**Servo electric cylinder, 150 mm stroke**

**Who needs it**
- Builders of packaging and assembly machines, who want to replace air cylinders with an electric push-pull rod that stops anywhere in its stroke.
- Their machines run two shifts, so the unit must be serviceable on site.

**Performance**
- Stroke 150 mm.
- Push and pull: 3,200 N peak, 1,500 N continuous.
- Speed 240 mm/s against 1,000 N.
- Repeatability 0.1 mm.
- Rod turns no more than 1° either way.
- Carries 10 kg across the rod tip at full stroke, without an outside guide.
- 2,000 km of travel at a mean thrust of 600 N.

**Must fit**
- Front, to ISO 15552 size 32: four M6 threads on a 32.5 mm square, usable to 16 mm deep; 30 mm pilot; rod thread M10 x 1.25, 22 mm long; rod shoulder 26 mm ahead of the mounting face when retracted.
- Rear: the same M6 pattern and pilot.
- Cylinder sensors in T-slots, 5 mm at the mouth and 6.5 mm inside. Mid-body hinge in channels, 12 mm at the mouth and 13.5 mm inside.
- The servo motor that customers' drives already run: 230 V, 400 W, 3,000 rpm, 60 mm flange, 50 mm pilot, four holes on a 70 mm circle, shaft 14 x 30 mm.

**Limits**
- 370 mm from the front mounting face to the rearmost point.
- 75 mm wide, 185 mm high without plugs.
- 4.5 kg.
- Indoors, dusty, IP40.
- Regreasing without dismantling.

**Volume and maker**
- 400 a year.
- The maker is a mid-sized machinery firm with sawing, welding, laser cutting, bending, milling, turning and grinding. Suppliers cast, mould, extrude, forge, heat-treat and plate, and stock drive parts.

The designer's answer:

**What the brief asks of the structure**

The design load is 3,200 N in both directions, with the unit held at either end. The second case is 10 kg (98 N) across the tip at full stroke. The motor gives 400 W at 3,000 rpm, which is 1.27 Nm.

**1. Screw type and lead**

A ball screw at about 88% overall efficiency (assumed, belt included) with a 4 mm lead gives 2π × 1.27 / 0.004 × 0.88 = 1,750 N continuous.
- A 5 mm lead gives 1,400 N, which is too little.
- A 3 mm lead needs 4,800 rpm for 240 mm/s. We run this motor to 4,000 rpm.
- A sliding screw at 40% efficiency gives 800 N.

At 4,000 rpm the rod moves at 267 mm/s, and 400 W × 0.88 / 0.267 leaves 1,300 N. The peak needs 3,200 × 0.004 / (2π × 0.88) = 2.3 Nm, so the drive is capped there.

The screw is 12 mm, with a preloaded nut rated at 5.2 kN. Before preload, its life at 600 N is (5,200 / 600)³ million turns × 4 mm = 2,600 km.

**2. Motor beside the barrel, not behind it**

In line, the cylinder is 277 mm from the mounting face to the back of the rear head, and the motor adds 133.5 mm. That makes 410 mm before any coupling, against 370 mm allowed. Folded back above the barrel, the unit ends at 334 mm.

Gears could join the shafts, but they need lubrication and closely held centres. A T5 belt runs dry. Two 25-tooth pulleys and a 54-tooth belt give centres of (54 − 25) × 5 / 2 = 72.5 mm, which leaves 19.5 mm between motor and barrel.

The peak belt pull is 2.3 Nm / 19.9 mm = 116 N. A preload of 70 N a span keeps the slack side tight. Cone clamps rated at 8 and 39 Nm hold the pulleys without keyways.

**3. One bearing takes thrust both ways**

A double-row angular-contact bearing, 10 x 30 x 14, sits in the rear head.
- Pushing, the load leaves through an M32 x 1 locking ring.
- Pulling, it goes into a 4 mm web ahead of the bearing.
- Hardened spacers and an M10 x 1 locknut clamp the inner race. The spacers are hardened because the screw's shoulder is only about 1 mm wide.

An acetal bush keeps the screw's free tip off the rod's bore.

**4. Guiding the rod and stopping it turning**

The rod runs in a 30 mm long bush in the front head, and the piston on a 20 mm strip. The strip sits on a skirt that reaches back over the ball nut, so the span is still 63 mm at full stroke. The tip is then 209 mm ahead of the bush's centre.
- Strip: 98 × 209 / 63.4 = 323 N, or 0.63 MPa with the keyway deducted.
- Bush: 98 + 323 = 421 N over 20 x 30 mm, or 0.70 MPa.

Two acetal slides in keyways of the bore stop rotation. At 2.3 Nm each carries about 68 N. A splined rod would also do this, but it is harder to wipe clean than a round one.

**5. Screws that are also mounting points**

ISO 15552 puts the M6 mounting threads on the same 32.5 mm square where a 46 mm body has metal for its tie screws. So each front screw does both jobs: it threads into the barrel and has a female M6 in its head. Each carries 800 N of the peak thrust, or 40 MPa on the M6 section. Tightening to 7 Nm adds about 290 MPa and torsion, close to the yield of free-cutting steel, so a stronger steel or a lower torque is needed. The key socket takes the first 4 mm of the female thread, so customers' screws must reach past it.

**6. Rod and stud**

The rod is hollow, 20 mm outside and 14 mm inside, so that the screw can run inside it. Its smallest section, the relief behind the rear thread, is 62.5 mm² and sees 51 MPa at peak thrust, or about 105 MPa with the side load added. The stud's 8.2 mm relief sees 61 MPa, or about 100 MPa with the side load. Tightening preload and fatigue at both reliefs must still be worked out.

**7. Tensioning a motor that is held from the front**

The motor screws pass through slots in the transmission plate into a steel nut plate. A cam screw lifts nut plate and motor through 1.5 mm and holds them while the screws are tightened. The screw heads lie in the motor's corner reliefs, where only a stub-arm key reaches.

**8. Ends of travel**

There are 4 mm between each end of the stroke and a polyurethane buffer. By estimate the drive stops the rod from full speed in 1.3 mm. At peak thrust the rear buffer sees 3,200 / 245 mm² = 13 MPa.

**How the pieces are made at 400 a year**

- Barrel: extruded 6063, because grooves, bore and screw holes all run its full length. The bore is then calibrated, and the ends milled and tapped.
- Front head: turned from a slice of solid 6061 extrusion with the barrel's outline. Rear head: milled from bar, then turned.
- Transmission plate and belt cover: milled from 6061. Their steps and pockets all open to the front or back.
- Piston and locking ring: turned 6061.
- Rod: bought ground and chromed, so only its ends are turned.
- Head screws, rod end and locknut: turned free-cutting steel.
- Spacers: turned C45, hardened, with both faces ground parallel.
- Nut plate: laser-cut S355, drilled and tapped.
- Strip, tip bush and buffers: turned. Slides: milled.
- Bought: motor, ball screw, bearings, rod bush, wiper, belt, pulleys, clamps, magnet ring, grease nipple, breather plug, earth lugs and fasteners.

**Wiring**

Nothing electric enters the barrel. The motor's two receptacles face the belt case, and their plugs pass above it. One carries power and earth, the other the encoder's 5 V supply and data. A 2.5 mm² lead bonds the motor's case to the plate. Serrated washers and dry rear screws carry the earth on to the barrel.

**Assembly**

1. Fit bearing, locking ring and buffer to the rear head.
2. Fit nipple and magnet to the piston, and screw it onto the ball nut. Add tip bush, rod and rod end, then strip and slides.
3. Pass the screw's journal through the bearing between its spacers. Hold the screw by its end hexagon and tighten the locknut.
4. Slide on the greased barrel, then the front head with bush, buffer and wiper. Tighten the head screws, to 7 Nm only if they are of a stronger steel.
5. Fit cam screw, nut plate and motor to the plate, and bolt the plate through the rear head.
6. Fit pulleys and belt, tension by the cam, tighten the motor screws and close the cover.

**Service**

At mid-stroke the breather plug comes out and uncovers a grease nipple in the piston. The belt is reached by taking off the cover.

**Check against the brief**

| Target | Verdict |
|---|---|
| Stroke 150 mm | Met, with 4 mm more at each end |
| 3,200 N peak | The drive gives it, capped at 2.3 Nm; not yet shown for the head screws, for fatigue, or for the M4 cover screws when held at the rear; the thrust bearing to be tested at this load |
| 1,500 N continuous | Met, 1,750 N up to 200 mm/s |
| 240 mm/s against 1,000 N | Met, 267 mm/s with 1,300 N |
| Repeatability 0.1 mm | To be tested; 0.4 mm of slack at the belt's teeth, both pulleys together, moves the rod only 0.4 / 125 × 4 = 0.013 mm |
| Rotation 1° | Met when new, under 0.5° each way (0.08 mm of play at 17 mm radius is 0.27°); wear to be tested |
| 10 kg across the tip | At full speed the strip sees 0.63 × 0.267 = 0.17 MPa·m/s, to be checked against its acetal's limit; wear to be tested |
| 2,000 km at 600 N | Open for the ball nut: 2,600 km before preload, which must not lift the mean load above 655 N; belt, bearing and guides to be tested |
| Length, width, height | Met: 334, 64 and 165 mm against 370, 75 and 185 mm |
| 4.5 kg | Met by estimate: the pieces add up to about 4.0 kg, more than the 3.6 kg first assumed |
| Mountings, sensors, hinge, motor | Met; the front M6 threads start 4 mm down |
| IP40 | To be tested; the heads have no gaskets |
| Regreasing | The plug hole reaches the nipple, but the space behind it also opens into the rod; whether grease reaches the ball nut is to be tested |

Still open, with the buyer or by calculation:
- There is no brake, and the screw can be driven back without power. A vertical axis needs a motor with a brake.
- The buffers aren't shown to take an unbraked crash at full speed. Its energy, and their squeeze at peak thrust, are to be calculated before release.
- At 1,750 N throughout, the ball nut lasts only 105 km.
- The rear mounting is on the belt cover, so a rear-mounted unit must come off its machine for belt work, which may not suit service on site.

design.py (build123d, millimetres) builds the pieces and their assembly, and ends with product, the parts list, where each made piece names the folder of its shop programs. Its other words: bodies: what moves as one, the first standing still; joins: how the copies of a body hold; joints: a tree, each at 0 in the pose drawn; flexible: thin and springy; stops: copies that meet at the end of a range; couples: gears, screws, belts and cables; cables: drawn only; order: each copy with the way it comes from, and how far; show: about six seconds of the product at work; stands: false if it is held, hung or bolted down; mounted: what a wall, door or bench holds; in_place: wound, tied or threaded where it sits; carries: the load of its use; yearly: how many are made in a year; spec: the ratings, loads, sizes and flows of such a product; drives: what moves each axis; tools: tool points with their payload; unit: two parts of one bought reducer or screw. Part 1 of 2:

FILE: design.py
"""Servo electric cylinder, ISO 15552 size 32, stroke 150, with a belt-driven parallel motor."""
import math

from build123d import *


# Each piece is built along its own Z, which lies along the cylinder. Names that end in _X are places in the product.
AXIS_Z = 30.5
STROKE, EXTENDED = 150, 70
OVERTRAVEL = 4  # from each end of the stroke to its buffer
LEAD_IN, EDGE = 0.5, 0.3
FINE = 1  # pitch of the fine threads
PITCH = {2: 0.4, 2.5: 0.45, 3: 0.5, 4: 0.7, 5: 0.8, 6: 1}
CLEARANCE = {2: 2.4, 2.5: 2.9, 3: 3.4, 4: 4.5, 5: 5.5, 6: 6.6}
RELIEF_W, RELIEF_UNDER = 2, 1.4  # thread reliefs

# Section of barrel and heads
BODY, BODY_R = 46, 6
TIE_SQUARE, TIE_D, MOUNT_DEPTH = 32.5, 6, 16  # ISO 15552 size 32: TG, RT and BG
TAP_LEAD = 1.5  # pitches
MOUNT_TAP = MOUNT_DEPTH + TAP_LEAD * PITCH[TIE_D]
CHANNEL_MOUTH, CHANNEL_W, CHANNEL_DEPTH = 12, 13.5, 3
SLOT_MOUTH, SLOT_W, SLOT_DEPTH, SLOT_OFFSET = 5, 6.5, 4.6, 6.5  # T-slot for cylinder sensors
SLOT_LIP, SLOT_R = 1.2, 0.3

# Barrel
BARREL_L = 230
BORE = 32
KEYWAY_W, KEYWAY_TO = 6.1, 18.2
TIE_DEPTH = 18
PORT_D, PORT_OFFSET = 8, 4  # greasing port on the far side

# Both heads
SPIGOT_D, SPIGOT_L = BORE - 0.06, 5
BUFFER_SEAT_D, BUFFER_SEAT_L, UNDERCUT_D, UNDERCUT_W = 28, 3, 29.2, 1.5
BUFFER_D, BUFFER_BORE, BUFFER_L = BUFFER_SEAT_D - 0.2, 21, 5
REAR_BUFFER_BORE, REAR_THROAT_D = 17, 16  # the rear head backs the whole of its buffer
BEAD_D, BEAD_W = UNDERCUT_D - 0.2, UNDERCUT_W - 0.2  # the buffer's bead snaps into the undercut
BUFFER_OUT = SPIGOT_L - BUFFER_SEAT_L + BUFFER_L

# Front head, measured forward from the barrel
FRONT_FLANGE, BOSS_D, BOSS_END = 14, 32.5, 23.5
PILOT_D, PILOT_END = 29.9, 28.5  # ISO 15552 size 32: B = 30 d11
NOSE_D, NOSE_END = 28, 34.5
NECK_HOLE, NECK_SINK, SHANK_HOLE = 10.1, 11.3, 6.4  # the head screws bear on the floors of counterbores
BUSH_PLAY, BUSH_D, BUSH_L, BUSH_PRESS = 0.06, 23, 30, 0.06  # ISO 3547 wrapped bush, as fitted on an f7 rod
BUSH_END = BUSH_L + BUFFER_SEAT_L - SPIGOT_L
THROAT_D = 20.5
WIPER_D, WIPER_W, WIPER_MOUTH, WIPER_LIP = 26, 4, 24, 1  # groove
WIPER_BORE = 19.6  # the lip, before the rod stretches it

# Head screw
HEAD_AF, HEAD_CORNER_D, HEAD_HEX_L, HEAD_TIP_D, HEAD_L, HEAD_ROUND = 10, 10.8, 7.5, 9.8, 10, 0.4
KEY_AF = 6.05  # for an ISO 2936 key of 6
KEY_DEPTH, KEY_PILOT_D, KEY_PILOT_L = 3.5, 6.2, 4
NECK_D, NECK_OUT, HEAD_SCREW_L, HEAD_THREAD_L = 9.8, 0.2, 29, 16  # the neck lifts the hexagon clear of the head
HEAD_TURNS = (10, 25, 40, 5)

# Rear head and thrust bearing
REAR_SHOWN = 13
REAR_SUNK = 10
REAR_HEAD_L = REAR_SHOWN + REAR_SUNK
BEARING_BORE, BEARING_D, BEARING_W = 10, 30, 14  # 3200
SHOULDER_D, SHOULDER_T, SHOULDER_RELIEF = 24, 2, 1  # the relief clears the inner ring
RING_THREAD, RING_L, RING_NOSE_D, RING_NOSE_L = 32, 6.5, 29.5, 1.5
RING_RELIEF_D = RING_THREAD + 0.4
RING_THREAD_AT = SHOULDER_T + BEARING_W + RING_NOSE_L
RING_PINS, RING_PIN_D, RING_PIN_PCD, RING_PIN_DEPTH = 4, 2, 27.5, 3  # for a four-pin key
SPACER_D, SPACER_BORE, SPACER_L = 15, 10.1, 5
LOCKNUT_D, LOCKNUT_AF, LOCKNUT_L, GRUB_D = 20, 17, 10, 4
GRUB_AT = LOCKNUT_L / 2

# Ball screw, measured from its shoulder
SCREW_D, SCREW_LEAD, SCREW_L, TRACK_D, TRACK_R = 12, 4, 224, 12.6, 1.2
JOURNAL_L, JOURNAL_END, DRIVE_D, DRIVE_END = 23, 38.5, 7, 52.5
HOLD_AF, HOLD_L = 6, 5  # hexagon that holds the screw while its nuts are tightened
TIP_D, TIP_L, TIP_THREAD, TIP_THREAD_L = 8, 10, 6, 10
TIP_BUSH_D, TIP_BUSH_BORE, TIP_BUSH_L = 13.7, 8.1, TIP_L - 0.2
TIP_WASHER_T = 1.6
NUT_D, NUT_L, NUT_THREAD, NUT_NOSE_L = 25.5, 24, 20, 10

# Rod and rod end
ROD_D = 20  # hollow rod, sold ground to f7 and hard chromed
BUSH_BORE = ROD_D + BUSH_PLAY
ROD_BORE, ROD_THREAD, ROD_THREAD_L = 14, 18, 14
PLUG_THREAD, PLUG_L, PLUG_TAP = 16, 18, 20
ROD_STANDOUT = 26  # ISO 15552 size 32: WH
STUD_D, STUD_PITCH, STUD_L = 10, 1.25, 22  # ISO 15552 size 32: KK and A
STUD_CHAMFER, CENTRE_D = 0.9, 3
STUD_RELIEF_D = 8.2
COLLAR_D, COLLAR_L, COLLAR_AF, FLAT_L, FLAT_TURN = 19.8, 8, 17, 5, 25
JAM_AF, JAM_L, JAM_TURN = 17, 6, 52

# Piston, measured from its front
PISTON_D = 31.4
NUT_SEAT_AT = BARREL_L - 2 * (BUFFER_OUT + OVERTRAVEL) - STROKE - NUT_L
SKIRT_BORE, SKIRT_L = 26, 17  # the skirt carries the guide strip back over the ball nut
PISTON_L = NUT_SEAT_AT + SKIRT_L
SOCKET_L, ROD_TAP, NUT_TAP = 3, 19, 12
NUT_LOCK_D, NUT_LOCK_L, NUT_LOCK_AT = 3, 4, 31.5
SLIDE_L, SLIDE_W, SLIDE_H, SLIDE_AT, SLIDE_FLOOR, SLIDE_PLAY = 16, 6, 5, 12, 13, 0.06
STRIP_AT, STRIP_GROOVE_W, STRIP_BORE = 29.3, 20.2, 29
STRIP_D, STRIP_W, STRIP_GAP = BORE - 0.08, STRIP_GROOVE_W - 0.2, 3
MAGNET_BORE, MAGNET_D, MAGNET_L, MAGNET_GAP = 26, 31, 3, 0.5
MAGNET_AT, MAGNET_GROOVE_W = 24.8, MAGNET_L + 0.1
NIPPLE_AT, NIPPLE_D, NIPPLE_SEAT_D, NIPPLE_SEAT = 20.5, 4, 6.5, 12

# Belt drive, T5 to DIN 7721
BELT_PITCH, BELT_TEETH, BELT_W, BELT_BACK = 5, 54, 15, 1
BELT_TOOTH_H, BELT_TOOTH_ROOT, BELT_TOOTH_TIP = 1.2, 2.65, 1.8
TEETH, PULLEY_D, PULLEY_W = 25, 38.95, 17
GROOVE_W, GROOVE_DEPTH, FLANK_ANGLE, TOOTH_R = 3.1, 1.5, 25, 0.4
CENTRES = (BELT_TEETH - TEETH) * BELT_PITCH / 2
MOTOR_Z = AXIS_Z + CENTRES
WEB_T = 3
FLANGE_D, HUB_D, FLANGE_T, FLANGE_FLARE = 44, 32, 1, 0.5
RIM_D, RIM_T = 33.5, 0.5
SHAFT_D, SHAFT_L, SHAFT_SHOULDER = 14, 30, 5
SCREW_CLAMP = dict(bore=DRIVE_D, outside=17, length=11, screw=2.5, screws=3, circle=12.3)
MOTOR_CLAMP = dict(bore=SHAFT_D, outside=26, length=17, screw=3, screws=4, circle=20.2)
CLAMP_FLANGE, CLAMP_GAP, CLAMP_SLIT, CLAMP_THIN, CLAMP_THICK = 2.5, 1, 0.8, 0.4, 1.1

# Belt case
CASE_W, CASE_H, CASE_STEP, CASE_R = 64, 139, 61, 1
PLATE_T, MOTOR_X, COVER_T, COVER_STEP = 20, 11, 26, 10
HEAD_PLAY, PLATE_HOLE = 0.3, 24
TIE_SINK_D, TIE_SINK = 11, 7
TIE_WASHER_BORE, TIE_WASHER_D, TIE_WASHER_T = 6.4, 10, 0.7
MOTOR_SEAT_W, TENSION = 50.1, 1.5  # the motor shifts in its seat to tension the belt
MOTOR_SCREW_L = 16  # through slots in the plate, into the nut plate
NUT_PLATE_W, NUT_PLATE_R, NUT_PLATE_T, NUT_PLATE_BORE = 57, 4, 5, 46
NUT_POCKET_W, NUT_POCKET_DEPTH = NUT_PLATE_W + 0.4, NUT_PLATE_T + 0.2
CAM_SCREW, CAM_SCREW_L, CAM_D, CAM_SEAT_D = 5, 6, 9, 11  # its eccentric head lifts the nut plate
CAM_GAP = PITCH[CAM_SCREW] / 2  # half a turn off its seat, so that it turns both ways
CAM_SPOT, CAM_SINK = (0, CENTRES - (NUT_PLATE_W + CAM_D) / 2), PLATE_T - MOTOR_X - CAM_SCREW_L
CASE_SCREW, CASE_SCREW_Y, CASE_SCREW_ROWS = 4, 27.5, (6, 71.5, 134.5)
CASE_SINK_D, CASE_SINK, CASE_TAP = 7.4, 4.3, 11
DOWEL_D, DOWEL_L, DOWEL_SPOTS = 4, 10, ((27.5, -12), (-27.5, 22))
DOWEL_REAM, DOWEL_DRILL_D, DOWEL_DRILL = 5, 3.8, 6.5
DOWEL_SEAT_D, DOWEL_SLIP_D = DOWEL_D - 0.02, DOWEL_D + 0.1
ROOM_W, ROOM_D, ROOM_DEPTH = 44, 52, 22.5
REAR_PAD_T, REAR_PILOT_L = 8, 3  # ISO 15552 rear mounting face
CASE_SCREWS = [(side * CASE_SCREW_Y, row - AXIS_Z) for row in CASE_SCREW_ROWS for side in (-1, 1)]
TIES = [(a * TIE_SQUARE / 2, b * TIE_SQUARE / 2) for a, b in ((1, 1), (-1, 1), (-1, -1), (1, -1))]

# Servo motor, measured back from its flange
MOTOR_W, MOTOR_CORNER_D, MOTOR_FLANGE_D, MOTOR_FLANGE_T = 60, 74.5, 79, 6
MOTOR_PILOT_D, MOTOR_PILOT_L, MOTOR_PCD, MOTOR_SCREW = 50, 3, 70, 5  # 60 mm servo flange
MOTOR_WASHER_BORE, MOTOR_WASHER_D, MOTOR_WASHER_T = 5.4, 9, 1.8  # DIN 25201-4
HOUSING_L, SHIELD_T, ENCODER_L, END_COVER_T = 83.5, 4.5, 40.5, 5
RELIEF_R, RELIEF_L, RELIEF_RAMP, FLUTE_D, FLUTE_L, FLUTE_BLEND = 32, 36, 8, 11, 31, 1
TONGUE_W, TONGUE_T = 34, 0.8
END_SCREWS, END_SINK = ((26.5, 18.5), (-26.5, -18.5)), 3
END_TAP, FOOT_TAP = 8, 4.5
CORNERS = range(45, 360, 90)
MOTOR_SCREWS = [(MOTOR_PCD / 2 * math.cos(math.radians(a)), MOTOR_PCD / 2 * math.sin(math.radians(a))) for a in CORNERS]
MOTOR_TIE_D, MOTOR_TIE_L, MOTOR_TIE_R, MOTOR_TIE_SINK, MOTOR_TIE_TAP = 3, 50, 32, 3.5, 10
MOTOR_TIES = [(MOTOR_TIE_R * math.cos(math.radians(a)), MOTOR_TIE_R * math.sin(math.radians(a))) for a in CORNERS]
STATOR_D, STATOR_BORE, STATOR_AT, STATOR_L, STATOR_SLOTS, COIL_HEAD = 54, 29, 26, 42, 12, 8
STATOR_MOUTH_W, STATOR_MOUTH_DEPTH = 2, 1.5  # each slot opens to the bore between two tooth tips
DRIVE_BEARING, DRIVE_BEARING_AT = (15, 35, 11), 13  # 6202
TAIL_BEARING, TAIL_BEARING_AT = (10, 26, 8), 86  # 6000
TAIL_D, DISC_AT, BOARD_AT, BOARD_D, BOARD_T, POST_R = 8, 97, 100, 32, 1.6, 14
ENCODER_ROOM_D, LEAD_HOLE_D, LEAD_HEIGHT, EARTH_SPOT, BOARD_SOCKET = 50, 7, 18, (-2, 21), (8, 6)
LUG_T, LUG_REACH, LUG_H = 0.5, 5, 6

# Earth bond from the motor's outer terminal to the plate, in the gap under the motor
BOND_D, BOND_L, BOND_TAP, BOND_BACK, BOND_SPOT = 4, 8, 8, 9, (26, 25.5)
EYE_BORE, EYE_D, EYE_T, EYE_WASHER_T, CRIMP_D, CRIMP_AT, CRIMP_L = 4.3, 8, 0.8, 0.5, 4.5, 7, 5  # DIN 46234
CRIMP_END = CRIMP_AT + CRIMP_L

# Angled M17 receptacles
RECEPTACLE_BACK, RECEPTACLE_PITCH = 111.5, 25
FOOT_W, FOOT_T, FOOT_H, FOOT_SCREWS = 21, 2.5, 8.5, 16
ELBOW_D, ELBOW_H, ELBOW_REACH, ELBOW_BORE = 18.5, 21, 23.5, 13
RIDGE_H, RIDGE_FOOT, RIDGE_TOP = 11, 12, 5
MOUTH_D, MOUTH_END, SEAL_BORE, SEAL_CORD = 17, 34.5, 15, 1.5
MOUTH_FLATS, MOUTH_FLAT_R = 3, 7.8  # for a quick-lock plug
INSERT_AT, INSERT_L = 18, 11
FOOT_SPOTS = [(a * FOOT_SCREWS / 2, b * FOOT_SCREWS / 2) for a in (-1, 1) for b in (-1, 1)]

# Places along the product
REAR_HEAD_X = -REAR_SHOWN
BARREL_X = FRONT_HEAD_X = REAR_HEAD_X - BARREL_L
BEARING_X = REAR_HEAD_X + SHOULDER_T
SCREW_X = BEARING_X - SPACER_L
LOCKNUT_X = BEARING_X + BEARING_W + SPACER_L
PULLEY_X = SCREW_X + JOURNAL_END
TIP_X = SCREW_X - SCREW_L - TIP_L
NUT_X = REAR_HEAD_X - BUFFER_OUT - OVERTRAVEL - NUT_L - EXTENDED
PISTON_X = NUT_X - NUT_SEAT_AT
ROD_X = FRONT_HEAD_X - FRONT_FLANGE - HEAD_L - ROD_STANDOUT + COLLAR_L - EXTENDED
ROD_L = PISTON_X + SOCKET_L + ROD_THREAD_L - ROD_X
PORT_AT = PISTON_X + NIPPLE_AT + EXTENDED - STROKE / 2 - BARREL_X  # over the nipple at mid-stroke
SHIELD_X = MOTOR_X - HOUSING_L
ENCODER_X = SHIELD_X - SHIELD_T
END_COVER_X = ENCODER_X - ENCODER_L
RECEPTACLE_X = MOTOR_X - RECEPTACLE_BACK
MOTOR_TOP = MOTOR_Z + MOTOR_W / 2
SCREW_CLAMP_X = PULLEY_X + WEB_T
MOTOR_CLAMP_X = PULLEY_X - FLANGE_T

UP = (Align.CENTER, Align.CENTER, Align.MIN)
DOWN = (Align.CENTER, Align.CENTER, Align.MAX)


# ---- Features and sketches that several pieces share

def boss(d, z0, z1, mode=Mode.ADD):
    with Locations((0, 0, (z0 + z1) / 2)):
        Cylinder(d / 2, abs(z1 - z0), mode=mode)


def bore(d, z0, z1):
    boss(d, z0, z1, Mode.SUBTRACT)


def drilled(d, depth):
    """A blind hole down from each active place, with the drill's point."""
    bore(d, 0, -depth)
    with Locations((0, 0, -depth)):
        Cone(0, d / 2, d / 2 / math.tan(math.radians(59)), align=DOWN, mode=Mode.SUBTRACT)


def tapped(d, depth, spare=2):
    """A blind coarse thread, drilled spare pitches deeper."""
    bore(d, 0, -depth)
    drilled(d - PITCH[d], depth + spare * PITCH[d])


def rims(part, *circles):
    """The round edges about the axis, each given as (diameter, z)."""
    return [e for e in part.edges().filter_by(GeomType.CIRCLE) for d, z in circles
            if abs(e.radius - d / 2) < 1e-4 and (e.arc_center - Vector(0, 0, z)).length < 1e-4]


def border(part, z):
    """The outer edges of the largest flat face at z."""
    return max((f for f in part.faces().filter_by(Plane.XY) if abs(f.center().Z - z) < 1e-4), key=lambda f: f.area).outer_wire().edges()


def half_section(*corners):
    """A sketch to revolve about Z, from (diameter, z) corners."""
    with BuildSketch(Plane.XZ) as section:
        Polygon(*[(d / 2, z) for d, z in corners], align=None)
    return section.sketch


def hexagon(across_flats, z=0):
    with BuildSketch(Plane.XY.offset(z)) as section:
        RegularPolygon(across_flats / 2, 6, major_radius=False)
    return section.sketch


def plain_section():
    with BuildSketch() as section:
        RectangleRounded(BODY, BODY, BODY_R)
    return section.sketch


def slotted_section():
    """Channels for a mid-body hinge above and below, and a sensor slot in each side."""
    with BuildSketch() as section:
        add(plain_section())
        for turn in (0, 180):
            with Locations(Rot(Z=turn) * Pos(0, BODY / 2)):
                Rectangle(CHANNEL_MOUTH, 2 * CHANNEL_DEPTH, mode=Mode.SUBTRACT)
                with Locations((0, -(CHANNEL_DEPTH + SLOT_LIP) / 2)):
                    Rectangle(CHANNEL_W, CHANNEL_DEPTH - SLOT_LIP, mode=Mode.SUBTRACT)
            with Locations(Rot(Z=turn) * Pos(-BODY / 2, SLOT_OFFSET)):
                Rectangle(2 * SLOT_DEPTH, SLOT_MOUTH, mode=Mode.SUBTRACT)
                with Locations(((SLOT_DEPTH + SLOT_LIP) / 2, 0)):
                    Rectangle(SLOT_DEPTH - SLOT_LIP, SLOT_W, mode=Mode.SUBTRACT)
        fillet([v for v in section.vertices() if min(abs(v.X), abs(v.Y)) < TIE_SQUARE / 2], SLOT_R)
    return section.sketch


def bore_section(stock=0):
    """The barrel's bore with the two keyways of the slides."""
    with BuildSketch() as section:
        Circle(BORE / 2 - stock)
        RectangleRounded(KEYWAY_W - 2 * stock, 2 * (KEYWAY_TO - stock), SLOT_R)
    return section.sketch


def case_section(height):
    with BuildSketch() as section:
        with Locations((0, height / 2 - AXIS_Z)):
            RectangleRounded(CASE_W, height, CASE_R)
    return section.sketch


def head_pocket():
    with BuildSketch() as section:
        RectangleRounded(BODY + HEAD_PLAY, BODY + HEAD_PLAY, BODY_R)
    return section.sketch


def motor_seat():
    with BuildSketch() as section:
        with Locations((0, CENTRES)):
            SlotCenterToCenter(TENSION, MOTOR_SEAT_W, rotation=90)
    return section.sketch


def motor_slots():
    with BuildSketch() as section:
        with Locations((0, CENTRES)), Locations(*MOTOR_SCREWS):
            SlotCenterToCenter(TENSION, CLEARANCE[MOTOR_SCREW], rotation=90)
    return section.sketch


def nut_pocket(corner=NUT_PLATE_R):
    with BuildSketch() as section:
        with Locations((0, CENTRES)):
            RectangleRounded(NUT_POCKET_W, NUT_PLATE_W + TENSION, corner)
    return section.sketch


def belt_room():
    with BuildSketch() as section:
        with Locations((0, CENTRES / 2)):
            SlotCenterToCenter(CENTRES, ROOM_W, rotation=90)
        with Locations((0, CENTRES)):
            Circle(ROOM_D / 2)
    return section.sketch


def pulley_section():
    """T5 teeth, with one on +X."""
    with BuildSketch() as section:
        Circle(PULLEY_D / 2)
        with PolarLocations((PULLEY_D - GROOVE_DEPTH) / 2, TEETH, 180 / TEETH):
            Trapezoid(GROOVE_W, GROOVE_DEPTH, 90 - FLANK_ANGLE, rotation=90, mode=Mode.SUBTRACT)
        fillet(section.vertices(), TOOTH_R)
    return section.sketch


def motor_section(corner_d=MOTOR_CORNER_D):
    with BuildSketch() as section:
        Rectangle(MOTOR_W, MOTOR_W)
        Circle(corner_d / 2, mode=Mode.INTERSECT)
    return section.sketch


def stator_slots():
    with BuildSketch() as section:
        with PolarLocations((STATOR_D + STATOR_BORE) / 4 - 1, STATOR_SLOTS):
            Trapezoid(7.5, 8, 75, rotation=90)
    return section.sketch


def elbow_section(plane):
    """Round, with a ridge along the outside of the bend."""
    with BuildSketch(plane) as section:
        Circle(ELBOW_D / 2)
        shoulder = RIDGE_H - (RIDGE_FOOT - RIDGE_TOP) / 2
        Polygon((RIDGE_FOOT / 2, 0), (RIDGE_FOOT / 2 - 0.5, shoulder + 1), (RIDGE_TOP / 2, RIDGE_H),
                (-RIDGE_TOP / 2, RIDGE_H), (0.5 - RIDGE_FOOT / 2, shoulder + 1), (-RIDGE_FOOT / 2, 0), align=None)
    return section.sketch


# ---- Cylinder

def make_barrel():
    with BuildPart() as barrel:
        extrude(slotted_section(), BARREL_L)
        bore(BORE, 0, BARREL_L)
        chamfer(rims(barrel, (BORE, 0), (BORE, BARREL_L)), LEAD_IN)
        extrude(bore_section(), BARREL_L, mode=Mode.SUBTRACT)
        with Locations(*TIES):
            bore(TIE_D - PITCH[TIE_D], 0, BARREL_L)
            bore(TIE_D, 0, TIE_DEPTH)
            bore(TIE_D, BARREL_L - TIE_DEPTH, BARREL_L)
        with Locations(Pos(0, PORT_OFFSET, PORT_AT) * Rot(Y=90)):
            bore(PORT_D, 0, BODY / 2)
    return barrel.part


def make_front_head():
    seat_floor = SPIGOT_L - BUFFER_SEAT_L
    with BuildPart() as head:
        extrude(slotted_section(), -FRONT_FLANGE)
        boss(SPIGOT_D, 0, SPIGOT_L)
        boss(BOSS_D, -FRONT_FLANGE, -BOSS_END)
        revolve(half_section((0, -BOSS_END), (PILOT_D, -BOSS_END), (PILOT_D, -PILOT_END), (NOSE_D, LEAD_IN - NOSE_END),
                             (NOSE_D - 2 * LEAD_IN, -NOSE_END), (0, -NOSE_END)), Axis.Z)
        bore(THROAT_D, SPIGOT_L, -NOSE_END)
        bore(BUFFER_SEAT_D, SPIGOT_L, seat_floor)
        bore(UNDERCUT_D, seat_floor, seat_floor + UNDERCUT_W)
        bore(BUSH_D, seat_floor, -BUSH_END)
        bore(WIPER_MOUTH, -NOSE_END, WIPER_LIP - NOSE_END)
        bore(WIPER_D, WIPER_LIP - NOSE_END, WIPER_LIP + WIPER_W - NOSE_END)
        chamfer(rims(head, (SPIGOT_D, SPIGOT_L), (BOSS_D, -BOSS_END), (BUSH_D, seat_floor)), LEAD_IN)
        chamfer(rims(head, (BUFFER_SEAT_D, SPIGOT_L), (WIPER_MOUTH, -NOSE_END)), EDGE)
        with Locations(*TIES):
            bore(SHANK_HOLE, 0, -FRONT_FLANGE)
            bore(NECK_HOLE, NECK_SINK - FRONT_FLANGE, -FRONT_FLANGE)
    return head.part


def make_rear_head():
    seat_floor = BUFFER_SEAT_L - SPIGOT_L
    with BuildPart() as head:
        extrude(plain_section(), REAR_HEAD_L)
        boss(SPIGOT_D, 0, -SPIGOT_L)
        bore(REAR_THROAT_D, -SPIGOT_L, SHOULDER_T)
        bore(SHOULDER_D, SHOULDER_T - SHOULDER_RELIEF, SHOULDER_T)
        bore(BUFFER_SEAT_D, -SPIGOT_L, seat_floor)
        bore(UNDERCUT_D, seat_floor - UNDERCUT_W, seat_floor)
        bore(BEARING_D, SHOULDER_T, REAR_HEAD_L)
        bore(RING_RELIEF_D, RING_THREAD_AT - RELIEF_W, RING_THREAD_AT)
        bore(RING_THREAD, RING_THREAD_AT, REAR_HEAD_L)
        chamfer(rims(head, (SPIGOT_D, -SPIGOT_L), (BEARING_D, RING_THREAD_AT - RELIEF_W)), LEAD_IN)
        chamfer(rims(head, (BUFFER_SEAT_D, -SPIGOT_L)), EDGE)
        with Locations(*TIES):
            bore(CLEARANCE[TIE_D], 0, REAR_HEAD_L)
    return head.part


def make_head_screw():
    """Holds the front head; the female thread behind its key socket takes the ISO 15552 mountings."""
    with BuildPart() as screw:
        extrude(hexagon(HEAD_AF, NECK_OUT), HEAD_L - NECK_OUT)
        revolve(half_section((0, 0), (HEAD_CORNER_D, 0), (HEAD_CORNER_D, HEAD_HEX_L - LEAD_IN), (HEAD_TIP_D, HEAD_HEX_L),
                             (HEAD_TIP_D, HEAD_L), (0, HEAD_L)), Axis.Z, mode=Mode.INTERSECT)
        fillet(rims(screw, (HEAD_TIP_D, HEAD_L)), HEAD_ROUND)
        boss(NECK_D, NECK_OUT, -NECK_SINK)
        boss(TIE_D, -NECK_SINK, -HEAD_SCREW_L)
        chamfer(rims(screw, (TIE_D, -HEAD_SCREW_L)), LEAD_IN)
        with Locations((0, 0, HEAD_L)):
            tapped(TIE_D, MOUNT_TAP, TAP_LEAD)
            drilled(KEY_PILOT_D, KEY_PILOT_L)
        extrude(hexagon(KEY_AF, HEAD_L), -KEY_DEPTH, mode=Mode.SUBTRACT)
    return screw.part


def make_buffer(inside=BUFFER_BORE):
    with BuildPart() as buffer:
        boss(BUFFER_D, 0, BUFFER_L)
        boss(BEAD_D, 0, BEAD_W)
        bore(inside, 0, BUFFER_L)
        chamfer(rims(buffer, (BEAD_D, 0)), LEAD_IN)
    return buffer.part


def make_rear_buffer():
    return make_buffer(REAR_BUFFER_BORE)


def make_rod():
    """Both its threads are tightened to a shoulder."""
    shoulder = ROD_L - ROD_THREAD_L
    with BuildPart() as rod:
        boss(ROD_D, 0, shoulder)
        boss(ROD_THREAD - RELIEF_UNDER, shoulder, shoulder + RELIEF_W)
        boss(ROD_THREAD, shoulder + RELIEF_W, ROD_L)
        bore(ROD_BORE, 0, ROD_L)
        bore(PLUG_THREAD - FINE, 0, PLUG_TAP + 2 * FINE)
        bore(PLUG_THREAD, 0, PLUG_TAP)
        chamfer(rims(rod, (ROD_D, 0), (ROD_THREAD, ROD_L), (ROD_BORE, ROD_L)), LEAD_IN)
        chamfer(rims(rod, (ROD_D, shoulder)), EDGE)
    return rod.part


def make_rod_end():
    tip = -COLLAR_L - STUD_L
    with BuildPart() as end:
        boss(COLLAR_D, 0, -COLLAR_L)
        boss(STUD_RELIEF_D, -COLLAR_L, -COLLAR_L - RELIEF_W)
        boss(STUD_D, -COLLAR_L - RELIEF_W, tip)
        boss(PLUG_THREAD - RELIEF_UNDER, 0, RELIEF_W)
        boss(PLUG_THREAD, RELIEF_W, PLUG_L)
        chamfer(rims(end, (COLLAR_D, -COLLAR_L), (PLUG_THREAD, PLUG_L)), LEAD_IN)
        chamfer(rims(end, (COLLAR_D, 0)), EDGE)
        chamfer(rims(end, (STUD_D, tip)), STUD_CHAMFER)
        with Locations((0, 0, tip)):
            Cone(CENTRE_D / 2, 0, CENTRE_D / 2, align=UP, mode=Mode.SUBTRACT)
        with Locations((0, 0, -COLLAR_L)), PolarLocations(COLLAR_AF, 2):
            Box(COLLAR_AF, COLLAR_D, FLAT_L, align=UP, mode=Mode.SUBTRACT)
    return end.part


def make_piston():
    with BuildPart() as piston:
        boss(PISTON_D, 0, PISTON_L)
        for root, start, width in ((MAGNET_BORE, MAGNET_AT, MAGNET_GROOVE_W), (STRIP_BORE, STRIP_AT, STRIP_GROOVE_W)):
            revolve(half_section((root, start), (BORE, start), (BORE, start + width), (root, start + width)), Axis.Z, mode=Mode.SUBTRACT)
        bore(ROD_THREAD - FINE, 0, NUT_SEAT_AT)
        bore(ROD_THREAD, 0, ROD_TAP)
        bore(BUSH_BORE, 0, SOCKET_L)
        bore(NUT_THREAD - FINE, NUT_SEAT_AT - NUT_TAP - 2 * FINE, NUT_SEAT_AT)
        bore(NUT_THREAD, NUT_SEAT_AT - NUT_TAP, NUT_SEAT_AT)
        bore(SKIRT_BORE, NUT_SEAT_AT, PISTON_L)
        chamfer(rims(piston, (PISTON_D, 0), (BUSH_BORE, 0), (SKIRT_BORE, PISTON_L)), LEAD_IN)
        for side in (1, -1):
            with BuildSketch(Plane((0, side * SLIDE_FLOOR, SLIDE_AT), x_dir=(0, 0, 1), z_dir=(0, side, 0))):
                SlotOverall(SLIDE_L + SLIDE_PLAY, SLIDE_W + SLIDE_PLAY)
            extrude(amount=SLIDE_H, mode=Mode.SUBTRACT)
        with Locations(Pos(0, PORT_OFFSET, NIPPLE_AT) * Rot(Y=90)):
            bore(NIPPLE_D, 0, NIPPLE_SEAT)
            bore(NIPPLE_SEAT_D, NIPPLE_SEAT, PISTON_D / 2)
        with Locations(Pos(0, 0, NUT_LOCK_AT) * Rot(Y=90)):
            bore(NUT_LOCK_D, 0, PISTON_D / 2)
    return piston.part


def make_slide():
    with BuildPart() as slide:
        with BuildSketch():
            SlotOverall(SLIDE_L, SLIDE_W)
        extrude(amount=SLIDE_H)
        chamfer(border(slide, SLIDE_H), EDGE)
    return slide.part


def make_guide_strip():
    with BuildPart() as strip:
        boss(STRIP_D, 0, STRIP_W)
        bore(STRIP_BORE, 0, STRIP_W)
        chamfer(rims(strip, (STRIP_D, 0)), EDGE)
        with Locations((-STRIP_D / 2, 0)):
            Box(STRIP_D / 2, STRIP_GAP, STRIP_W, align=UP, mode=Mode.SUBTRACT)
    return strip.part


def make_tip_bush():
    with BuildPart() as bush:
        boss(TIP_BUSH_D, 0, TIP_BUSH_L)
        bore(TIP_BUSH_BORE, 0, TIP_BUSH_L)
        chamfer(rims(bush, (TIP_BUSH_D, 0), (TIP_BUSH_BORE, TIP_BUSH_L)), LEAD_IN)
    return bush.part


def make_locking_ring():
    with BuildPart() as ring:
        boss(RING_NOSE_D, 0, RING_NOSE_L)
        boss(RING_THREAD, RING_NOSE_L, RING_L)
        bore(SHOULDER_D, 0, RING_L)
        chamfer(rims(ring, (RING_THREAD, RING_NOSE_L)), LEAD_IN)
        with Locations((0, 0, RING_L)), PolarLocations(RING_PIN_PCD / 2, RING_PINS):
            drilled(RING_PIN_D, RING_PIN_DEPTH)
    return ring.part


def make_spacer():
    with BuildPart() as spacer:
        boss(SPACER_D, 0, SPACER_L)
        bore(SPACER_BORE, 0, SPACER_L)
        chamfer(rims(spacer, (SPACER_D, SPACER_L), (SPACER_BORE, SPACER_L)), EDGE)
    return spacer.part


def make_shaft_locknut():
    with BuildPart() as nut:
        boss(LOCKNUT_D, 0, LOCKNUT_L)
        chamfer(rims(nut, (LOCKNUT_D, 0)), LEAD_IN)
        bore(BEARING_BORE, 0, LOCKNUT_L)
        with PolarLocations(LOCKNUT_AF, 2):
            Box(LOCKNUT_AF, LOCKNUT_D, LOCKNUT_L, align=UP, mode=Mode.SUBTRACT)
        with Locations(Pos(0, 0, GRUB_AT) * Rot(X=90)):
            bore(GRUB_D, -LOCKNUT_D, LOCKNUT_D)
    return nut.part


# ---- Belt drive

def make_transmission_plate():
    with BuildPart() as plate:
        extrude(case_section(CASE_STEP), MOTOR_X)
        extrude(Pos(Z=MOTOR_X) * case_section(CASE_H), PLATE_T - MOTOR_X)
        chamfer(border(plate, 0), LEAD_IN)
        chamfer(border(plate, PLATE_T), EDGE)
        extrude(head_pocket(), REAR_SUNK, mode=Mode.SUBTRACT)
        chamfer(plate.edges(Select.LAST).group_by(Axis.Z)[0], LEAD_IN)
        extrude(motor_seat(), PLATE_T, mode=Mode.SUBTRACT)
        chamfer(plate.edges(Select.LAST).group_by(Axis.Z)[0], LEAD_IN)
        extrude(Pos(Z=PLATE_T) * nut_pocket(), -NUT_POCKET_DEPTH, mode=Mode.SUBTRACT)
        extrude(motor_slots(), PLATE_T, mode=Mode.SUBTRACT)
        bore(PLATE_HOLE, 0, PLATE_T)
        with Locations((0, 0, PLATE_T)):
            with Locations(*TIES):
                CounterBoreHole(CLEARANCE[TIE_D] / 2, TIE_SINK_D / 2, TIE_SINK)
            with Locations(CAM_SPOT):
                CounterBoreHole(CAM_SCREW / 2, CAM_SEAT_D / 2, CAM_SINK)
            with Locations(*CASE_SCREWS):
                CounterBoreHole((CASE_SCREW - PITCH[CASE_SCREW]) / 2, CASE_SCREW / 2, CASE_TAP)
            with Locations(*DOWEL_SPOTS):
                drilled(DOWEL_DRILL_D, DOWEL_DRILL)
                bore(DOWEL_SEAT_D, 0, -DOWEL_REAM)
        with Locations(Pos(*BOND_SPOT) * Rot(X=180)):
            tapped(BOND_D, BOND_TAP)
    return plate.part


def make_belt_cover():
    back = COVER_T + COVER_STEP
    pad = back + REAR_PAD_T
    with BuildPart() as cover:
        extrude(case_section(CASE_H), COVER_T)
        extrude(case_section(CASE_STEP), back)
        chamfer(border(cover, 0), EDGE)
        chamfer(border(cover, back), LEAD_IN)
        extrude(plain_section(), pad)
        chamfer(border(cover, pad), LEAD_IN)
        boss(PILOT_D, pad, pad + REAR_PILOT_L)
        chamfer(rims(cover, (PILOT_D, pad + REAR_PILOT_L)), LEAD_IN)
        extrude(belt_room(), ROOM_DEPTH, mode=Mode.SUBTRACT)
        with Locations(*[(x, y, cover_depth(y)) for x, y in CASE_SCREWS]):
            bore(CLEARANCE[CASE_SCREW], 0, -back)
            bore(CASE_SINK_D, 0, -CASE_SINK)
        with Locations(*[(x, y, pad) for x, y in TIES]):
            tapped(TIE_D, MOUNT_TAP, TAP_LEAD)
        with Locations(*[Pos(x, y) * Rot(X=180) for x, y in DOWEL_SPOTS]):
            drilled(DOWEL_SLIP_D, DOWEL_DRILL)
    return cover.part


def cover_depth(y):
    return COVER_T + COVER_STEP if y < CASE_STEP - AXIS_Z else COVER_T


def make_nut_plate():
    """Slides in its pocket with the motor, whose screws clamp the transmission plate between the two."""
    with BuildPart() as plate:
        with BuildSketch():
            RectangleRounded(NUT_PLATE_W, NUT_PLATE_W, NUT_PLATE_R)
            Circle(NUT_PLATE_BORE / 2, mode=Mode.SUBTRACT)
        extrude(amount=NUT_PLATE_T)
        with Locations(*MOTOR_SCREWS):
            bore(MOTOR_SCREW, 0, NUT_PLATE_T)
    return plate.part


# ---- Bought parts, to their catalogue sizes

def plain_ring(inside, outside, length):
    with BuildPart() as ring:
        boss(outside, 0, length)
        bore(inside, 0, length)
    return ring.part


def bearing_rings(inside, outside, width):
    split_d = inside + 0.32 * (outside - inside)
    return plain_ring(inside, split_d, width), plain_ring(split_d + 0.1, outside, width)


def cap_screw(d, length):
    head, key = {2.5: (4.5, 2), 3: (5.5, 2.5), 4: (7, 3), 5: (8.5, 4), 6: (10, 5)}[d]
    with BuildPart() as screw:
        boss(head, 0, d)
        boss(d, 0, -length)
        chamfer(rims(screw, (head, d), (d, -length)), d / 10)
        extrude(hexagon(key, d), -0.55 * d, mode=Mode.SUBTRACT)
    return screw.part


def make_cam_screw():
    with BuildPart() as screw:
        boss(CAM_SCREW, 0, -CAM_SCREW_L)
        with Locations((TENSION / 2, 0)):
            boss(CAM_D, 0, CAM_SCREW)
        chamfer(border(screw, CAM_SCREW) + border(screw, -CAM_SCREW_L), LEAD_IN)
        extrude(hexagon(4, CAM_SCREW), -3, mode=Mode.SUBTRACT)
    return screw.part


def pan_screw(d, length):
    head, high = {2: (4, 1.6), 3: (5.6, 2.4)}[d]
    with BuildPart() as screw:
        boss(head, 0, high)
        fillet(rims(screw, (head, high)), high / 2)
        boss(d, 0, -length)
        with Locations((0, 0, high)), PolarLocations(0, 2, 0, 180):
            Box(head / 2, d / 4, high / 2, align=DOWN, mode=Mode.SUBTRACT)
    return screw.part


def hex_nut(d, across_flats, length):
    bevel = across_flats * 0.1 * math.tan(math.radians(30))
    with BuildPart() as nut:
        extrude(hexagon(across_flats), length)
        revolve(half_section((d, 0), (0.96 * across_flats, 0), (1.16 * across_flats, bevel), (1.16 * across_flats, length - bevel),
                             (0.96 * across_flats, length), (d, length)), Axis.Z, mode=Mode.INTERSECT)
    return nut.part


def make_tip_nut():
    steel = hex_nut(TIP_THREAD, 10, 5.2)
    with BuildPart() as nut:
        add(steel)
        revolve(half_section((TIP_THREAD, 5.2), (9.4, 5.2), (8, 7), (TIP_THREAD, 7)), Axis.Z)
    return nut.part


def make_dowel():
    with BuildPart() as dowel:
        boss(DOWEL_D, 0, DOWEL_L)
        chamfer(rims(dowel, (DOWEL_D, 0), (DOWEL_D, DOWEL_L)), 0.4)
    return dowel.part


def make_wiper():
    with BuildPart() as wiper:
        revolve(half_section((WIPER_D, 0), (WIPER_D, WIPER_W), (ROD_D + 1.5, WIPER_W), (ROD_D + 1.5, 1), (WIPER_BORE, -1),
                             (WIPER_BORE, -1.6), (ROD_D + 1, -1.6), (WIPER_MOUTH - 0.5, 0)), Axis.Z)
    return wiper.part


def make_ball_screw():
    end = -SCREW_L - TIP_L - TIP_THREAD_L
    with BuildPart() as track:
        with BuildLine():
            Helix(SCREW_LEAD, SCREW_LEAD, TRACK_D / 2)
        with BuildSketch(Plane.XZ):
            with Locations((TRACK_D / 2, 0)):
                Circle(TRACK_R)
        sweep(is_frenet=True)
    with BuildPart() as screw:
        boss(SCREW_D, 0, -SCREW_L)
        with Locations(*[Pos(Z=-SCREW_LEAD * (turn + 0.5)) * Rot(Z=90) for turn in range(SCREW_L // SCREW_LEAD + 1)]):
            add(track.part, mode=Mode.SUBTRACT)
        boss(BEARING_BORE, 0, JOURNAL_END)
        boss(DRIVE_D, JOURNAL_END, DRIVE_END + HOLD_L)
        boss(TIP_D, -SCREW_L, -SCREW_L - TIP_L)
        boss(TIP_THREAD, -SCREW_L - TIP_L, end)
        chamfer(rims(screw, (BEARING_BORE, JOURNAL_END), (DRIVE_D, DRIVE_END + HOLD_L), (TIP_THREAD, end)), LEAD_IN)
        with Locations((0, 0, DRIVE_END)), PolarLocations(HOLD_AF, 6):
            Box(HOLD_AF, DRIVE_D, HOLD_L, align=UP, mode=Mode.SUBTRACT)
    return screw.part


def make_ball_nut():
    with BuildPart() as nut:
        boss(NUT_D, 0, NUT_L)
        boss(NUT_THREAD, 0, -NUT_NOSE_L)
        chamfer(rims(nut, (NUT_D, NUT_L), (NUT_THREAD, -NUT_NOSE_L)), LEAD_IN)
        bore(SCREW_D + 0.1, -NUT_NOSE_L, NUT_L)
        for circuit in range(3):  # ball returns
            with Locations(Rot(Z=120 * circuit) * Pos(0, 0, 7 + SCREW_LEAD * circuit) * Rot(Y=90)):
                bore(7, NUT_D / 2 - 1, NUT_D)
        with Locations(Pos(0, 0, NUT_L - 4) * Rot(Y=-90)):  # for a hook spanner
            bore(3.2, NUT_D / 2 - 3, NUT_D)
    return nut.part


def make_grub_screw():
    length = (LOCKNUT_D - BEARING_BORE) / 2
    with BuildPart() as screw:
        boss(GRUB_D, 0, 1 - length)
        boss(2.5, 1 - length, -length)
        extrude(hexagon(2), -2, mode=Mode.SUBTRACT)
    return screw.part


def make_nut_set_screw():
    with BuildPart() as screw:
        boss(NUT_LOCK_D, 0, -NUT_LOCK_L)
        chamfer(rims(screw, (NUT_LOCK_D, -NUT_LOCK_L)), EDGE)
        extrude(hexagon(1.5), -1.2, mode=Mode.SUBTRACT)
    return screw.part


def make_grease_nipple():
    with BuildPart() as nipple:
        boss(6, 0, 1.5)
        boss(NIPPLE_D, 0, -4)
        with Locations((0, 0, 1.5)):
            Box(6, 0.8, 0.8, align=DOWN, mode=Mode.SUBTRACT)
            CounterSinkHole(0.75, 2)
    return nipple.part


def make_breather_plug():
    with BuildPart() as plug:
        boss(11, 0, 1.5)
        boss(PORT_D, 0, -6)
        chamfer(rims(plug, (11, 1.5), (PORT_D, -6)), LEAD_IN)
        extrude(hexagon(4, 1.5), -3, mode=Mode.SUBTRACT)
        bore(3, 0, -6)
    return plug.part


def bond_lug(angled):
    with BuildPart() as lug:
        boss(EYE_D, 0, EYE_T)
        Box(CRIMP_AT + EYE_T, CRIMP_D - EYE_T, EYE_T, align=(Align.MIN, Align.CENTER, Align.MIN))
        bore(EYE_BORE, 0, EYE_T)
        with Locations(Pos(CRIMP_AT, 0) if angled else Pos(CRIMP_AT, 0, (CRIMP_D + EYE_T) / 2) * Rot(Y=90)):
            boss(CRIMP_D, 0, 2 * CRIMP_L if angled else CRIMP_L)
    return lug.part


def make_magnet_ring():
    with BuildPart() as ring:
        boss(MAGNET_D, 0, MAGNET_L)
        bore(MAGNET_BORE, 0, MAGNET_L)
        with Locations((0, MAGNET_D / 2)):
            Box(MAGNET_GAP, MAGNET_D / 2, MAGNET_L, align=UP, mode=Mode.SUBTRACT)
    return ring.part


def make_screw_pulley():
    seat = SCREW_CLAMP["outside"]
    with BuildPart() as pulley:
        extrude(pulley_section(), PULLEY_W)
        bore(DRIVE_D, 0, WEB_T)
        bore(seat, WEB_T, PULLEY_W)
        chamfer(rims(pulley, (seat, PULLEY_W), (DRIVE_D, 0)), LEAD_IN)
    return pulley.part


def make_motor_pulley():
    """Its hub stops on the shaft's shoulder, and the clamp on the floor of its seat."""
    seat, near, far = MOTOR_CLAMP["outside"], -FLANGE_T, PULLEY_W + FLANGE_T
    shoulder = MOTOR_X + SHAFT_SHOULDER - PULLEY_X
    with BuildPart() as pulley:
        extrude(pulley_section(), PULLEY_W)
        boss(HUB_D, shoulder, far)
        boss(RIM_D, near, near - RIM_T)
        boss(RIM_D, far, far + RIM_T)
        bore(SHAFT_D, shoulder, near)
        bore(seat, near, far + RIM_T)
        chamfer(rims(pulley, (seat, far + RIM_T)), LEAD_IN)
        chamfer(rims(pulley, (SHAFT_D, shoulder)), EDGE)
    return pulley.part


def make_pulley_flange():
    with BuildPart() as flange:
        revolve(half_section((HUB_D, 0), (PULLEY_D + EDGE, 0), (FLANGE_D, FLANGE_FLARE), (FLANGE_D, FLANGE_FLARE + FLANGE_T),
                             (PULLEY_D + EDGE, FLANGE_T), (HUB_D, FLANGE_T)), Axis.Z)
    return flange.part


def clamp_spots(size):
    return [Rot(Z=(i + 0.5) * 360 / size["screws"]) * Pos(size["circle"] / 2, 0) for i in range(size["screws"])]


def clamp_cone(size):
    """The slit inner cone of a keyless clamp; its screws draw the ring up the cone."""
    d, neck = size["bore"], size["length"] - CLAMP_FLANGE
    with BuildPart() as cone:
        revolve(half_section((d, CLAMP_GAP), (d + 2 * CLAMP_THIN, CLAMP_GAP), (d + 2 * CLAMP_THICK, neck - CLAMP_GAP),
                             (d + 2 * CLAMP_THICK, neck), (size["outside"] - 0.2, neck), (size["outside"] - 0.2, size["length"]),
                             (d, size["length"])), Axis.Z)
        with Locations(*clamp_spots(size)):
            bore(CLEARANCE[size["screw"]], neck, size["length"])
        Box(size["outside"], CLAMP_SLIT, size["length"], align=(Align.MIN, Align.CENTER, Align.MIN), mode=Mode.SUBTRACT)
    return cone.part


def clamp_ring(size):
    d, length = size["bore"], size["length"] - CLAMP_FLANGE - CLAMP_GAP
    with BuildPart() as ring:
        revolve(half_section((d + 2 * CLAMP_THIN, 0), (size["outside"], 0), (size["outside"], length),
                             (d + 2 * CLAMP_THICK, length), (d + 2 * CLAMP_THIN, CLAMP_GAP)), Axis.Z)
        with Locations(*clamp_spots(size)):
            bore(size["screw"], 0, length)
        Box(size["outside"], CLAMP_SLIT, length, align=(Align.MIN, Align.CENTER, Align.MIN), mode=Mode.SUBTRACT)
    return ring.part


def belt_spot(run):
    """The place on the belt's land after this run of pitch line, X outward; the run starts round the screw pulley."""
    half, wrap = BELT_TEETH * BELT_PITCH / 2, TEETH * BELT_PITCH / 2
    wheel = Rot(Z=180) if run < half else Pos(0, CENTRES)
    run %= half
    return wheel * Rot(Z=180 * min(run / wrap, 1)) * Pos(PULLEY_D / 2, max(run - wrap, 0))


def make_belt():
    with BuildPart() as belt:
        with BuildSketch():
            with Locations((0, CENTRES / 2)):
                SlotCenterToCenter(CENTRES, PULLEY_D + 2 * BELT_BACK, rotation=90)
                SlotCenterToCenter(CENTRES, PULLEY_D, rotation=90, mode=Mode.SUBTRACT)
            with Locations(*[belt_spot(i * BELT_PITCH) for i in range(BELT_TEETH)]):
                Polygon((0.1, -BELT_TOOTH_ROOT / 2), (0.1, BELT_TOOTH_ROOT / 2), (-BELT_TOOTH_H, BELT_TOOTH_TIP / 2),
                        (-BELT_TOOTH_H, -BELT_TOOTH_TIP / 2), align=None)
        extrude(amount=BELT_W)
    return belt.part


# ---- The bought servo motor

def make_motor_housing():
    with BuildPart() as flute:
        boss(FLUTE_D, 0, -FLUTE_L)
        fillet(rims(flute, (FLUTE_D, -FLUTE_L)), FLUTE_BLEND)
    with BuildPart() as housing:
        extrude(motor_section(), -HOUSING_L)
        chamfer(border(housing, -HOUSING_L), EDGE)
        for turn in CORNERS:
            with BuildSketch(Plane.XZ.rotated((0, 0, turn))):
                Polygon((RELIEF_R, 0), (RELIEF_R, -RELIEF_L), (MOTOR_CORNER_D - RELIEF_R, -RELIEF_L - 2 * RELIEF_RAMP),
                        (MOTOR_CORNER_D - RELIEF_R, 0), align=None)
            extrude(amount=MOTOR_W / 4, both=True, mode=Mode.SUBTRACT)
        with Locations(*MOTOR_SCREWS):
            add(flute.part, mode=Mode.SUBTRACT)
        extrude(motor_section(MOTOR_FLANGE_D), -MOTOR_FLANGE_T)
        with Locations(*MOTOR_SCREWS):
            bore(CLEARANCE[MOTOR_SCREW], 0, -MOTOR_FLANGE_T)
        boss(MOTOR_PILOT_D, 0, MOTOR_PILOT_L)
        chamfer(rims(housing, (MOTOR_PILOT_D, MOTOR_PILOT_L)), LEAD_IN)
        bore(STATOR_D, -DRIVE_BEARING_AT - 2, -HOUSING_L)
        bore(DRIVE_BEARING[1], DRIVE_BEARING[2] - DRIVE_BEARING_AT, -HOUSING_L)
        bore(DRIVE_BEARING[1] - 6, 0, -HOUSING_L)
        bore(DRIVE_BEARING[0] + 1, 0, MOTOR_PILOT_L)
        with Locations(*MOTOR_TIES):
            bore(MOTOR_TIE_D, -HOUSING_L, MOTOR_TIE_TAP - HOUSING_L)
        with Locations(Pos(0, -MOTOR_W / 2, -BOND_BACK) * Rot(X=90)):
            tapped(BOND_D, BOND_TAP)
    return housing.part

def make_motor_end_shield():
    hub = HOUSING_L - TAIL_BEARING_AT + TAIL_BEARING[2]
    with BuildPart() as shield:
        extrude(motor_section(), -SHIELD_T)
        with Locations((0, 0, -SHIELD_T)), PolarLocations(MOTOR_W / 2 - 1.5, 2):
            Box(3, TONGUE_W, TONGUE_T, align=DOWN)
        boss(STATOR_D, 0, 2)
        boss(TAIL_BEARING[1] + 5, 0, hub)
        bore(TAIL_BEARING[1], hub - TAIL_BEARING[2], hub)
        bore(TAIL_BEARING[1] - 4, -SHIELD_T, hub)
        with PolarLocations(POST_R, 3, 90):
            boss(4, -SHIELD_T, HOUSING_L - BOARD_AT)
        with Locations((-RECEPTACLE_PITCH / 2, LEAD_HEIGHT)):
            bore(LEAD_HOLE_D, -SHIELD_T, hub)
        with Locations(EARTH_SPOT):
            bore(3, -SHIELD_T, hub)
        with Locations(*MOTOR_TIES):
            bore(CLEARANCE[MOTOR_TIE_D], 0, -SHIELD_T)
    return shield.part


def make_encoder_housing():
    with BuildPart() as housing:
        extrude(motor_section(), -ENCODER_L)
        chamfer(border(housing, 0) + border(housing, -ENCODER_L), EDGE)
        with PolarLocations(MOTOR_W / 2 - 1.5, 2):
            Box(3, TONGUE_W, TONGUE_T, align=DOWN, mode=Mode.SUBTRACT)
        bore(ENCODER_ROOM_D, 0, -ENCODER_L)
        with Locations(Pos(0, MOTOR_W / 2, RECEPTACLE_X - ENCODER_X) * Rot(X=-90)), GridLocations(RECEPTACLE_PITCH, 0, 2, 1):
            bore(ELBOW_BORE, 0, -MOTOR_W / 3)
            with GridLocations(FOOT_SCREWS, FOOT_SCREWS, 2, 2):
                bore(2, 0, -FOOT_TAP)
        with Locations(*END_SCREWS):
            bore(2.5, -ENCODER_L, END_TAP - ENCODER_L)
        with Locations(*MOTOR_TIES):
            bore(CLEARANCE[MOTOR_TIE_D], 0, -ENCODER_L)
            bore(2 * MOTOR_TIE_D, MOTOR_TIE_SINK - ENCODER_L, -ENCODER_L)
    return housing.part


def make_motor_end_cover():
    with BuildPart() as cover:
        extrude(motor_section(), -END_COVER_T)
        chamfer(border(cover, -END_COVER_T), LEAD_IN)
        with Locations(*END_SCREWS):
            bore(CLEARANCE[2.5], 0, -END_COVER_T)
            bore(4.8, END_SINK - END_COVER_T, -END_COVER_T)
    return cover.part


def make_motor_stator():
    with BuildPart() as stator:
        boss(STATOR_D, 0, -STATOR_L)
        bore(STATOR_BORE, 0, -STATOR_L)
        extrude(stator_slots(), -STATOR_L, mode=Mode.SUBTRACT)
        with PolarLocations(STATOR_BORE / 2, STATOR_SLOTS):
            Box(2 * STATOR_MOUTH_DEPTH, STATOR_MOUTH_W, STATOR_L, align=DOWN, mode=Mode.SUBTRACT)
    return stator.part


def make_motor_winding():
    with BuildPart() as winding:
        for face, top in ((0, COIL_HEAD), (-STATOR_L, -STATOR_L - COIL_HEAD)):
            boss(STATOR_D - 3, face, top)
            bore(STATOR_BORE + 2, face, top)
            fillet(rims(winding, (STATOR_D - 3, top), (STATOR_BORE + 2, top)), 2)
        extrude(stator_slots(), -STATOR_L)
    return winding.part


def make_motor_rotor():
    with BuildPart() as rotor:
        boss(SHAFT_D, SHAFT_SHOULDER, SHAFT_L)
        chamfer(rims(rotor, (SHAFT_D, SHAFT_L)), LEAD_IN)
        boss(DRIVE_BEARING[0], SHAFT_SHOULDER, -DRIVE_BEARING_AT)
        boss(DRIVE_BEARING[0] + 3, -DRIVE_BEARING_AT, -STATOR_AT)
        boss(STATOR_BORE - 1, -STATOR_AT, -STATOR_AT - STATOR_L)
        with Locations((0, 0, -STATOR_AT)), PolarLocations(STATOR_BORE / 2, 10):  # gaps between the ten magnets
            Box(6, 1.5, STATOR_L, align=DOWN, mode=Mode.SUBTRACT)
        boss(TAIL_BEARING[0] + 3, -STATOR_AT - STATOR_L, TAIL_BEARING[2] - TAIL_BEARING_AT)
        boss(TAIL_BEARING[0], TAIL_BEARING[2] - TAIL_BEARING_AT, 7 - DISC_AT)
        boss(TAIL_D, 7 - DISC_AT, -DISC_AT)
    return rotor.part


def make_encoder_disc():
    with BuildPart() as disc:
        boss(22, 0, 1)
        boss(13, 1, 7)
        bore(TAIL_D, 0, 7)
    return disc.part


def make_encoder_board():
    with BuildPart() as board:
        boss(BOARD_D, 0, -BOARD_T)
        with Locations((0, -8.5)):  # read head
            Box(6, 5, 2, align=UP)
        with Locations((-4, -3, -BOARD_T)):  # interpolator
            Box(8, 8, 1.2, align=DOWN)
        with Locations((*BOARD_SOCKET, -BOARD_T)):  # keyed socket with the lead's plug
            Box(8, 4, 4, align=DOWN)
    return board.part


def make_earth_lug():
    with BuildPart() as lug:
        boss(6, 0, LUG_T)
        with Locations((LUG_REACH / 2, 0)):
            Box(LUG_REACH, 2.5, LUG_T, align=UP)
        with Locations((LUG_REACH, 0)):
            boss(3, 0, LUG_H)
        bore(3.2, 0, LUG_T)
    return lug.part


def make_receptacle_foot():
    with BuildPart() as foot:
        with BuildSketch():
            RectangleRounded(FOOT_W, FOOT_W, 2)
        extrude(amount=FOOT_H)
        with BuildSketch(Plane.XY.offset(FOOT_T)):
            with GridLocations(FOOT_W, FOOT_W, 2, 2):
                RectangleRounded(10, 10, 2.5)
        extrude(amount=FOOT_H, mode=Mode.SUBTRACT)
        bore(ELBOW_BORE + 1, 0, FOOT_H)
        with Locations(*FOOT_SPOTS):
            bore(CLEARANCE[2], 0, FOOT_T)
    return foot.part


def make_receptacle():
    """The elbow, measured from the underside of its foot, with its mouth toward +X."""
    mouth = Plane((0, 0, ELBOW_H), x_dir=(0, 1, 0), z_dir=(1, 0, 0))
    mitre = Plane((0, 0, ELBOW_H), z_dir=(1, 0, 1))
    crown = ELBOW_H + RIDGE_H
    with BuildPart() as leg:
        extrude(elbow_section(Plane.XY.offset(FOOT_H).rotated((0, 0, 90))), crown)
        split(bisect_by=mitre, keep=Keep.BOTTOM)
    with BuildPart() as receptacle:
        extrude(elbow_section(mouth), ELBOW_REACH, both=True)
        split(bisect_by=mitre, keep=Keep.TOP)
        revolve(mouth * half_section((MOUTH_D + 0.5, ELBOW_REACH), (ELBOW_D + 10, ELBOW_REACH), (ELBOW_D + 10, ELBOW_REACH - 8)),
                Axis(mouth.origin, mouth.z_dir), mode=Mode.SUBTRACT)
        add(leg.part)
        split(bisect_by=Plane((-RIDGE_H, 0, crown), z_dir=(-1, 0, -0.05)), keep=Keep.BOTTOM)
        split(bisect_by=Plane((-RIDGE_H, 0, crown), z_dir=(0.04, 0, 1)), keep=Keep.BOTTOM)
        split(bisect_by=Plane((1.5 - RIDGE_H, 0, crown), z_dir=(-1, 0, 1)), keep=Keep.BOTTOM)
        with Locations((ELBOW_D / 2 + 2, 0, ELBOW_H - ELBOW_D / 2)):  # gusset
            Box(12, 11, 6)
        with Locations(mouth):
            boss(SEAL_BORE, ELBOW_REACH, ELBOW_REACH + SEAL_CORD + 0.4)
            boss(MOUTH_D, ELBOW_REACH + SEAL_CORD + 0.4, MOUTH_END - 3)
            boss(MOUTH_D - 1, MOUTH_END - 3, MOUTH_END)
            bore(ELBOW_BORE, 0, MOUTH_END)
            with Locations((0, 0, ELBOW_REACH + SEAL_CORD)), PolarLocations(MOUTH_FLAT_R + MOUTH_D / 2, MOUTH_FLATS, 30):
                Box(MOUTH_D, MOUTH_D, MOUTH_D, align=UP, mode=Mode.SUBTRACT)
        bore(ELBOW_BORE + 1, 0, ELBOW_H + 4)
        with Locations((-5.5, 0, crown)):  # lid screw
            bore(4, 0, -1.2)
            boss(3.2, -0.4, -1.2)
            bore(1.5, 0, -1.2)
    return receptacle.part


def make_receptacle_seal():
    with BuildPart() as seal:
        Torus((SEAL_BORE + SEAL_CORD) / 2, SEAL_CORD / 2)
    return seal.part


def contact_insert(pins, pin_d):
    with BuildPart() as insert:
        boss(ELBOW_BORE, 0, INSERT_L)
        with PolarLocations(3.5, pins, 45):
            boss(pin_d, INSERT_L, INSERT_L + 5)
        with Locations((0, ELBOW_BORE / 2 - 1, INSERT_L)):  # key
            Box(1.5, 1.5, 5, align=UP)
    return insert.part


# ---- Assembly

def at(x, z=AXIS_Z):
    """On the axis at this height, with the piece's Z toward the belt case."""
    return Pos(x, 0, z) * Plane.YZ.location


FLIP = Rot(Y=180)
EARTH = at(ENCODER_X, MOTOR_Z) * Pos(*EARTH_SPOT) * FLIP
BONDS = [Pos(MOTOR_X - BOND_BACK, 0, MOTOR_Z - MOTOR_W / 2) * FLIP, at(0) * Pos(*BOND_SPOT) * FLIP]
FEET = [Pos(RECEPTACLE_X, side * RECEPTACLE_PITCH / 2, MOTOR_TOP) for side in (-1, 1)]

if __name__ == "__main__":
    head_screw, slide, spacer = make_head_screw(), make_slide(), make_spacer()
    flange, grub_screw, receptacle = make_pulley_flange(), make_grub_screw(), make_receptacle()
    thrust_inner, thrust_outer = bearing_rings(BEARING_BORE, BEARING_D, BEARING_W)
    drive_inner, drive_outer = bearing_rings(*DRIVE_BEARING)
    tail_inner, tail_outer = bearing_rings(*TAIL_BEARING)
    washer_x = MOTOR_X - MOTOR_FLANGE_T - MOTOR_WASHER_T
    assembly = Compound(children=[
        at(BARREL_X) * make_barrel(),  # Barrel-1
        at(FRONT_HEAD_X) * make_front_head(),  # Front head-1
        at(REAR_HEAD_X) * make_rear_head(),  # Rear head-1
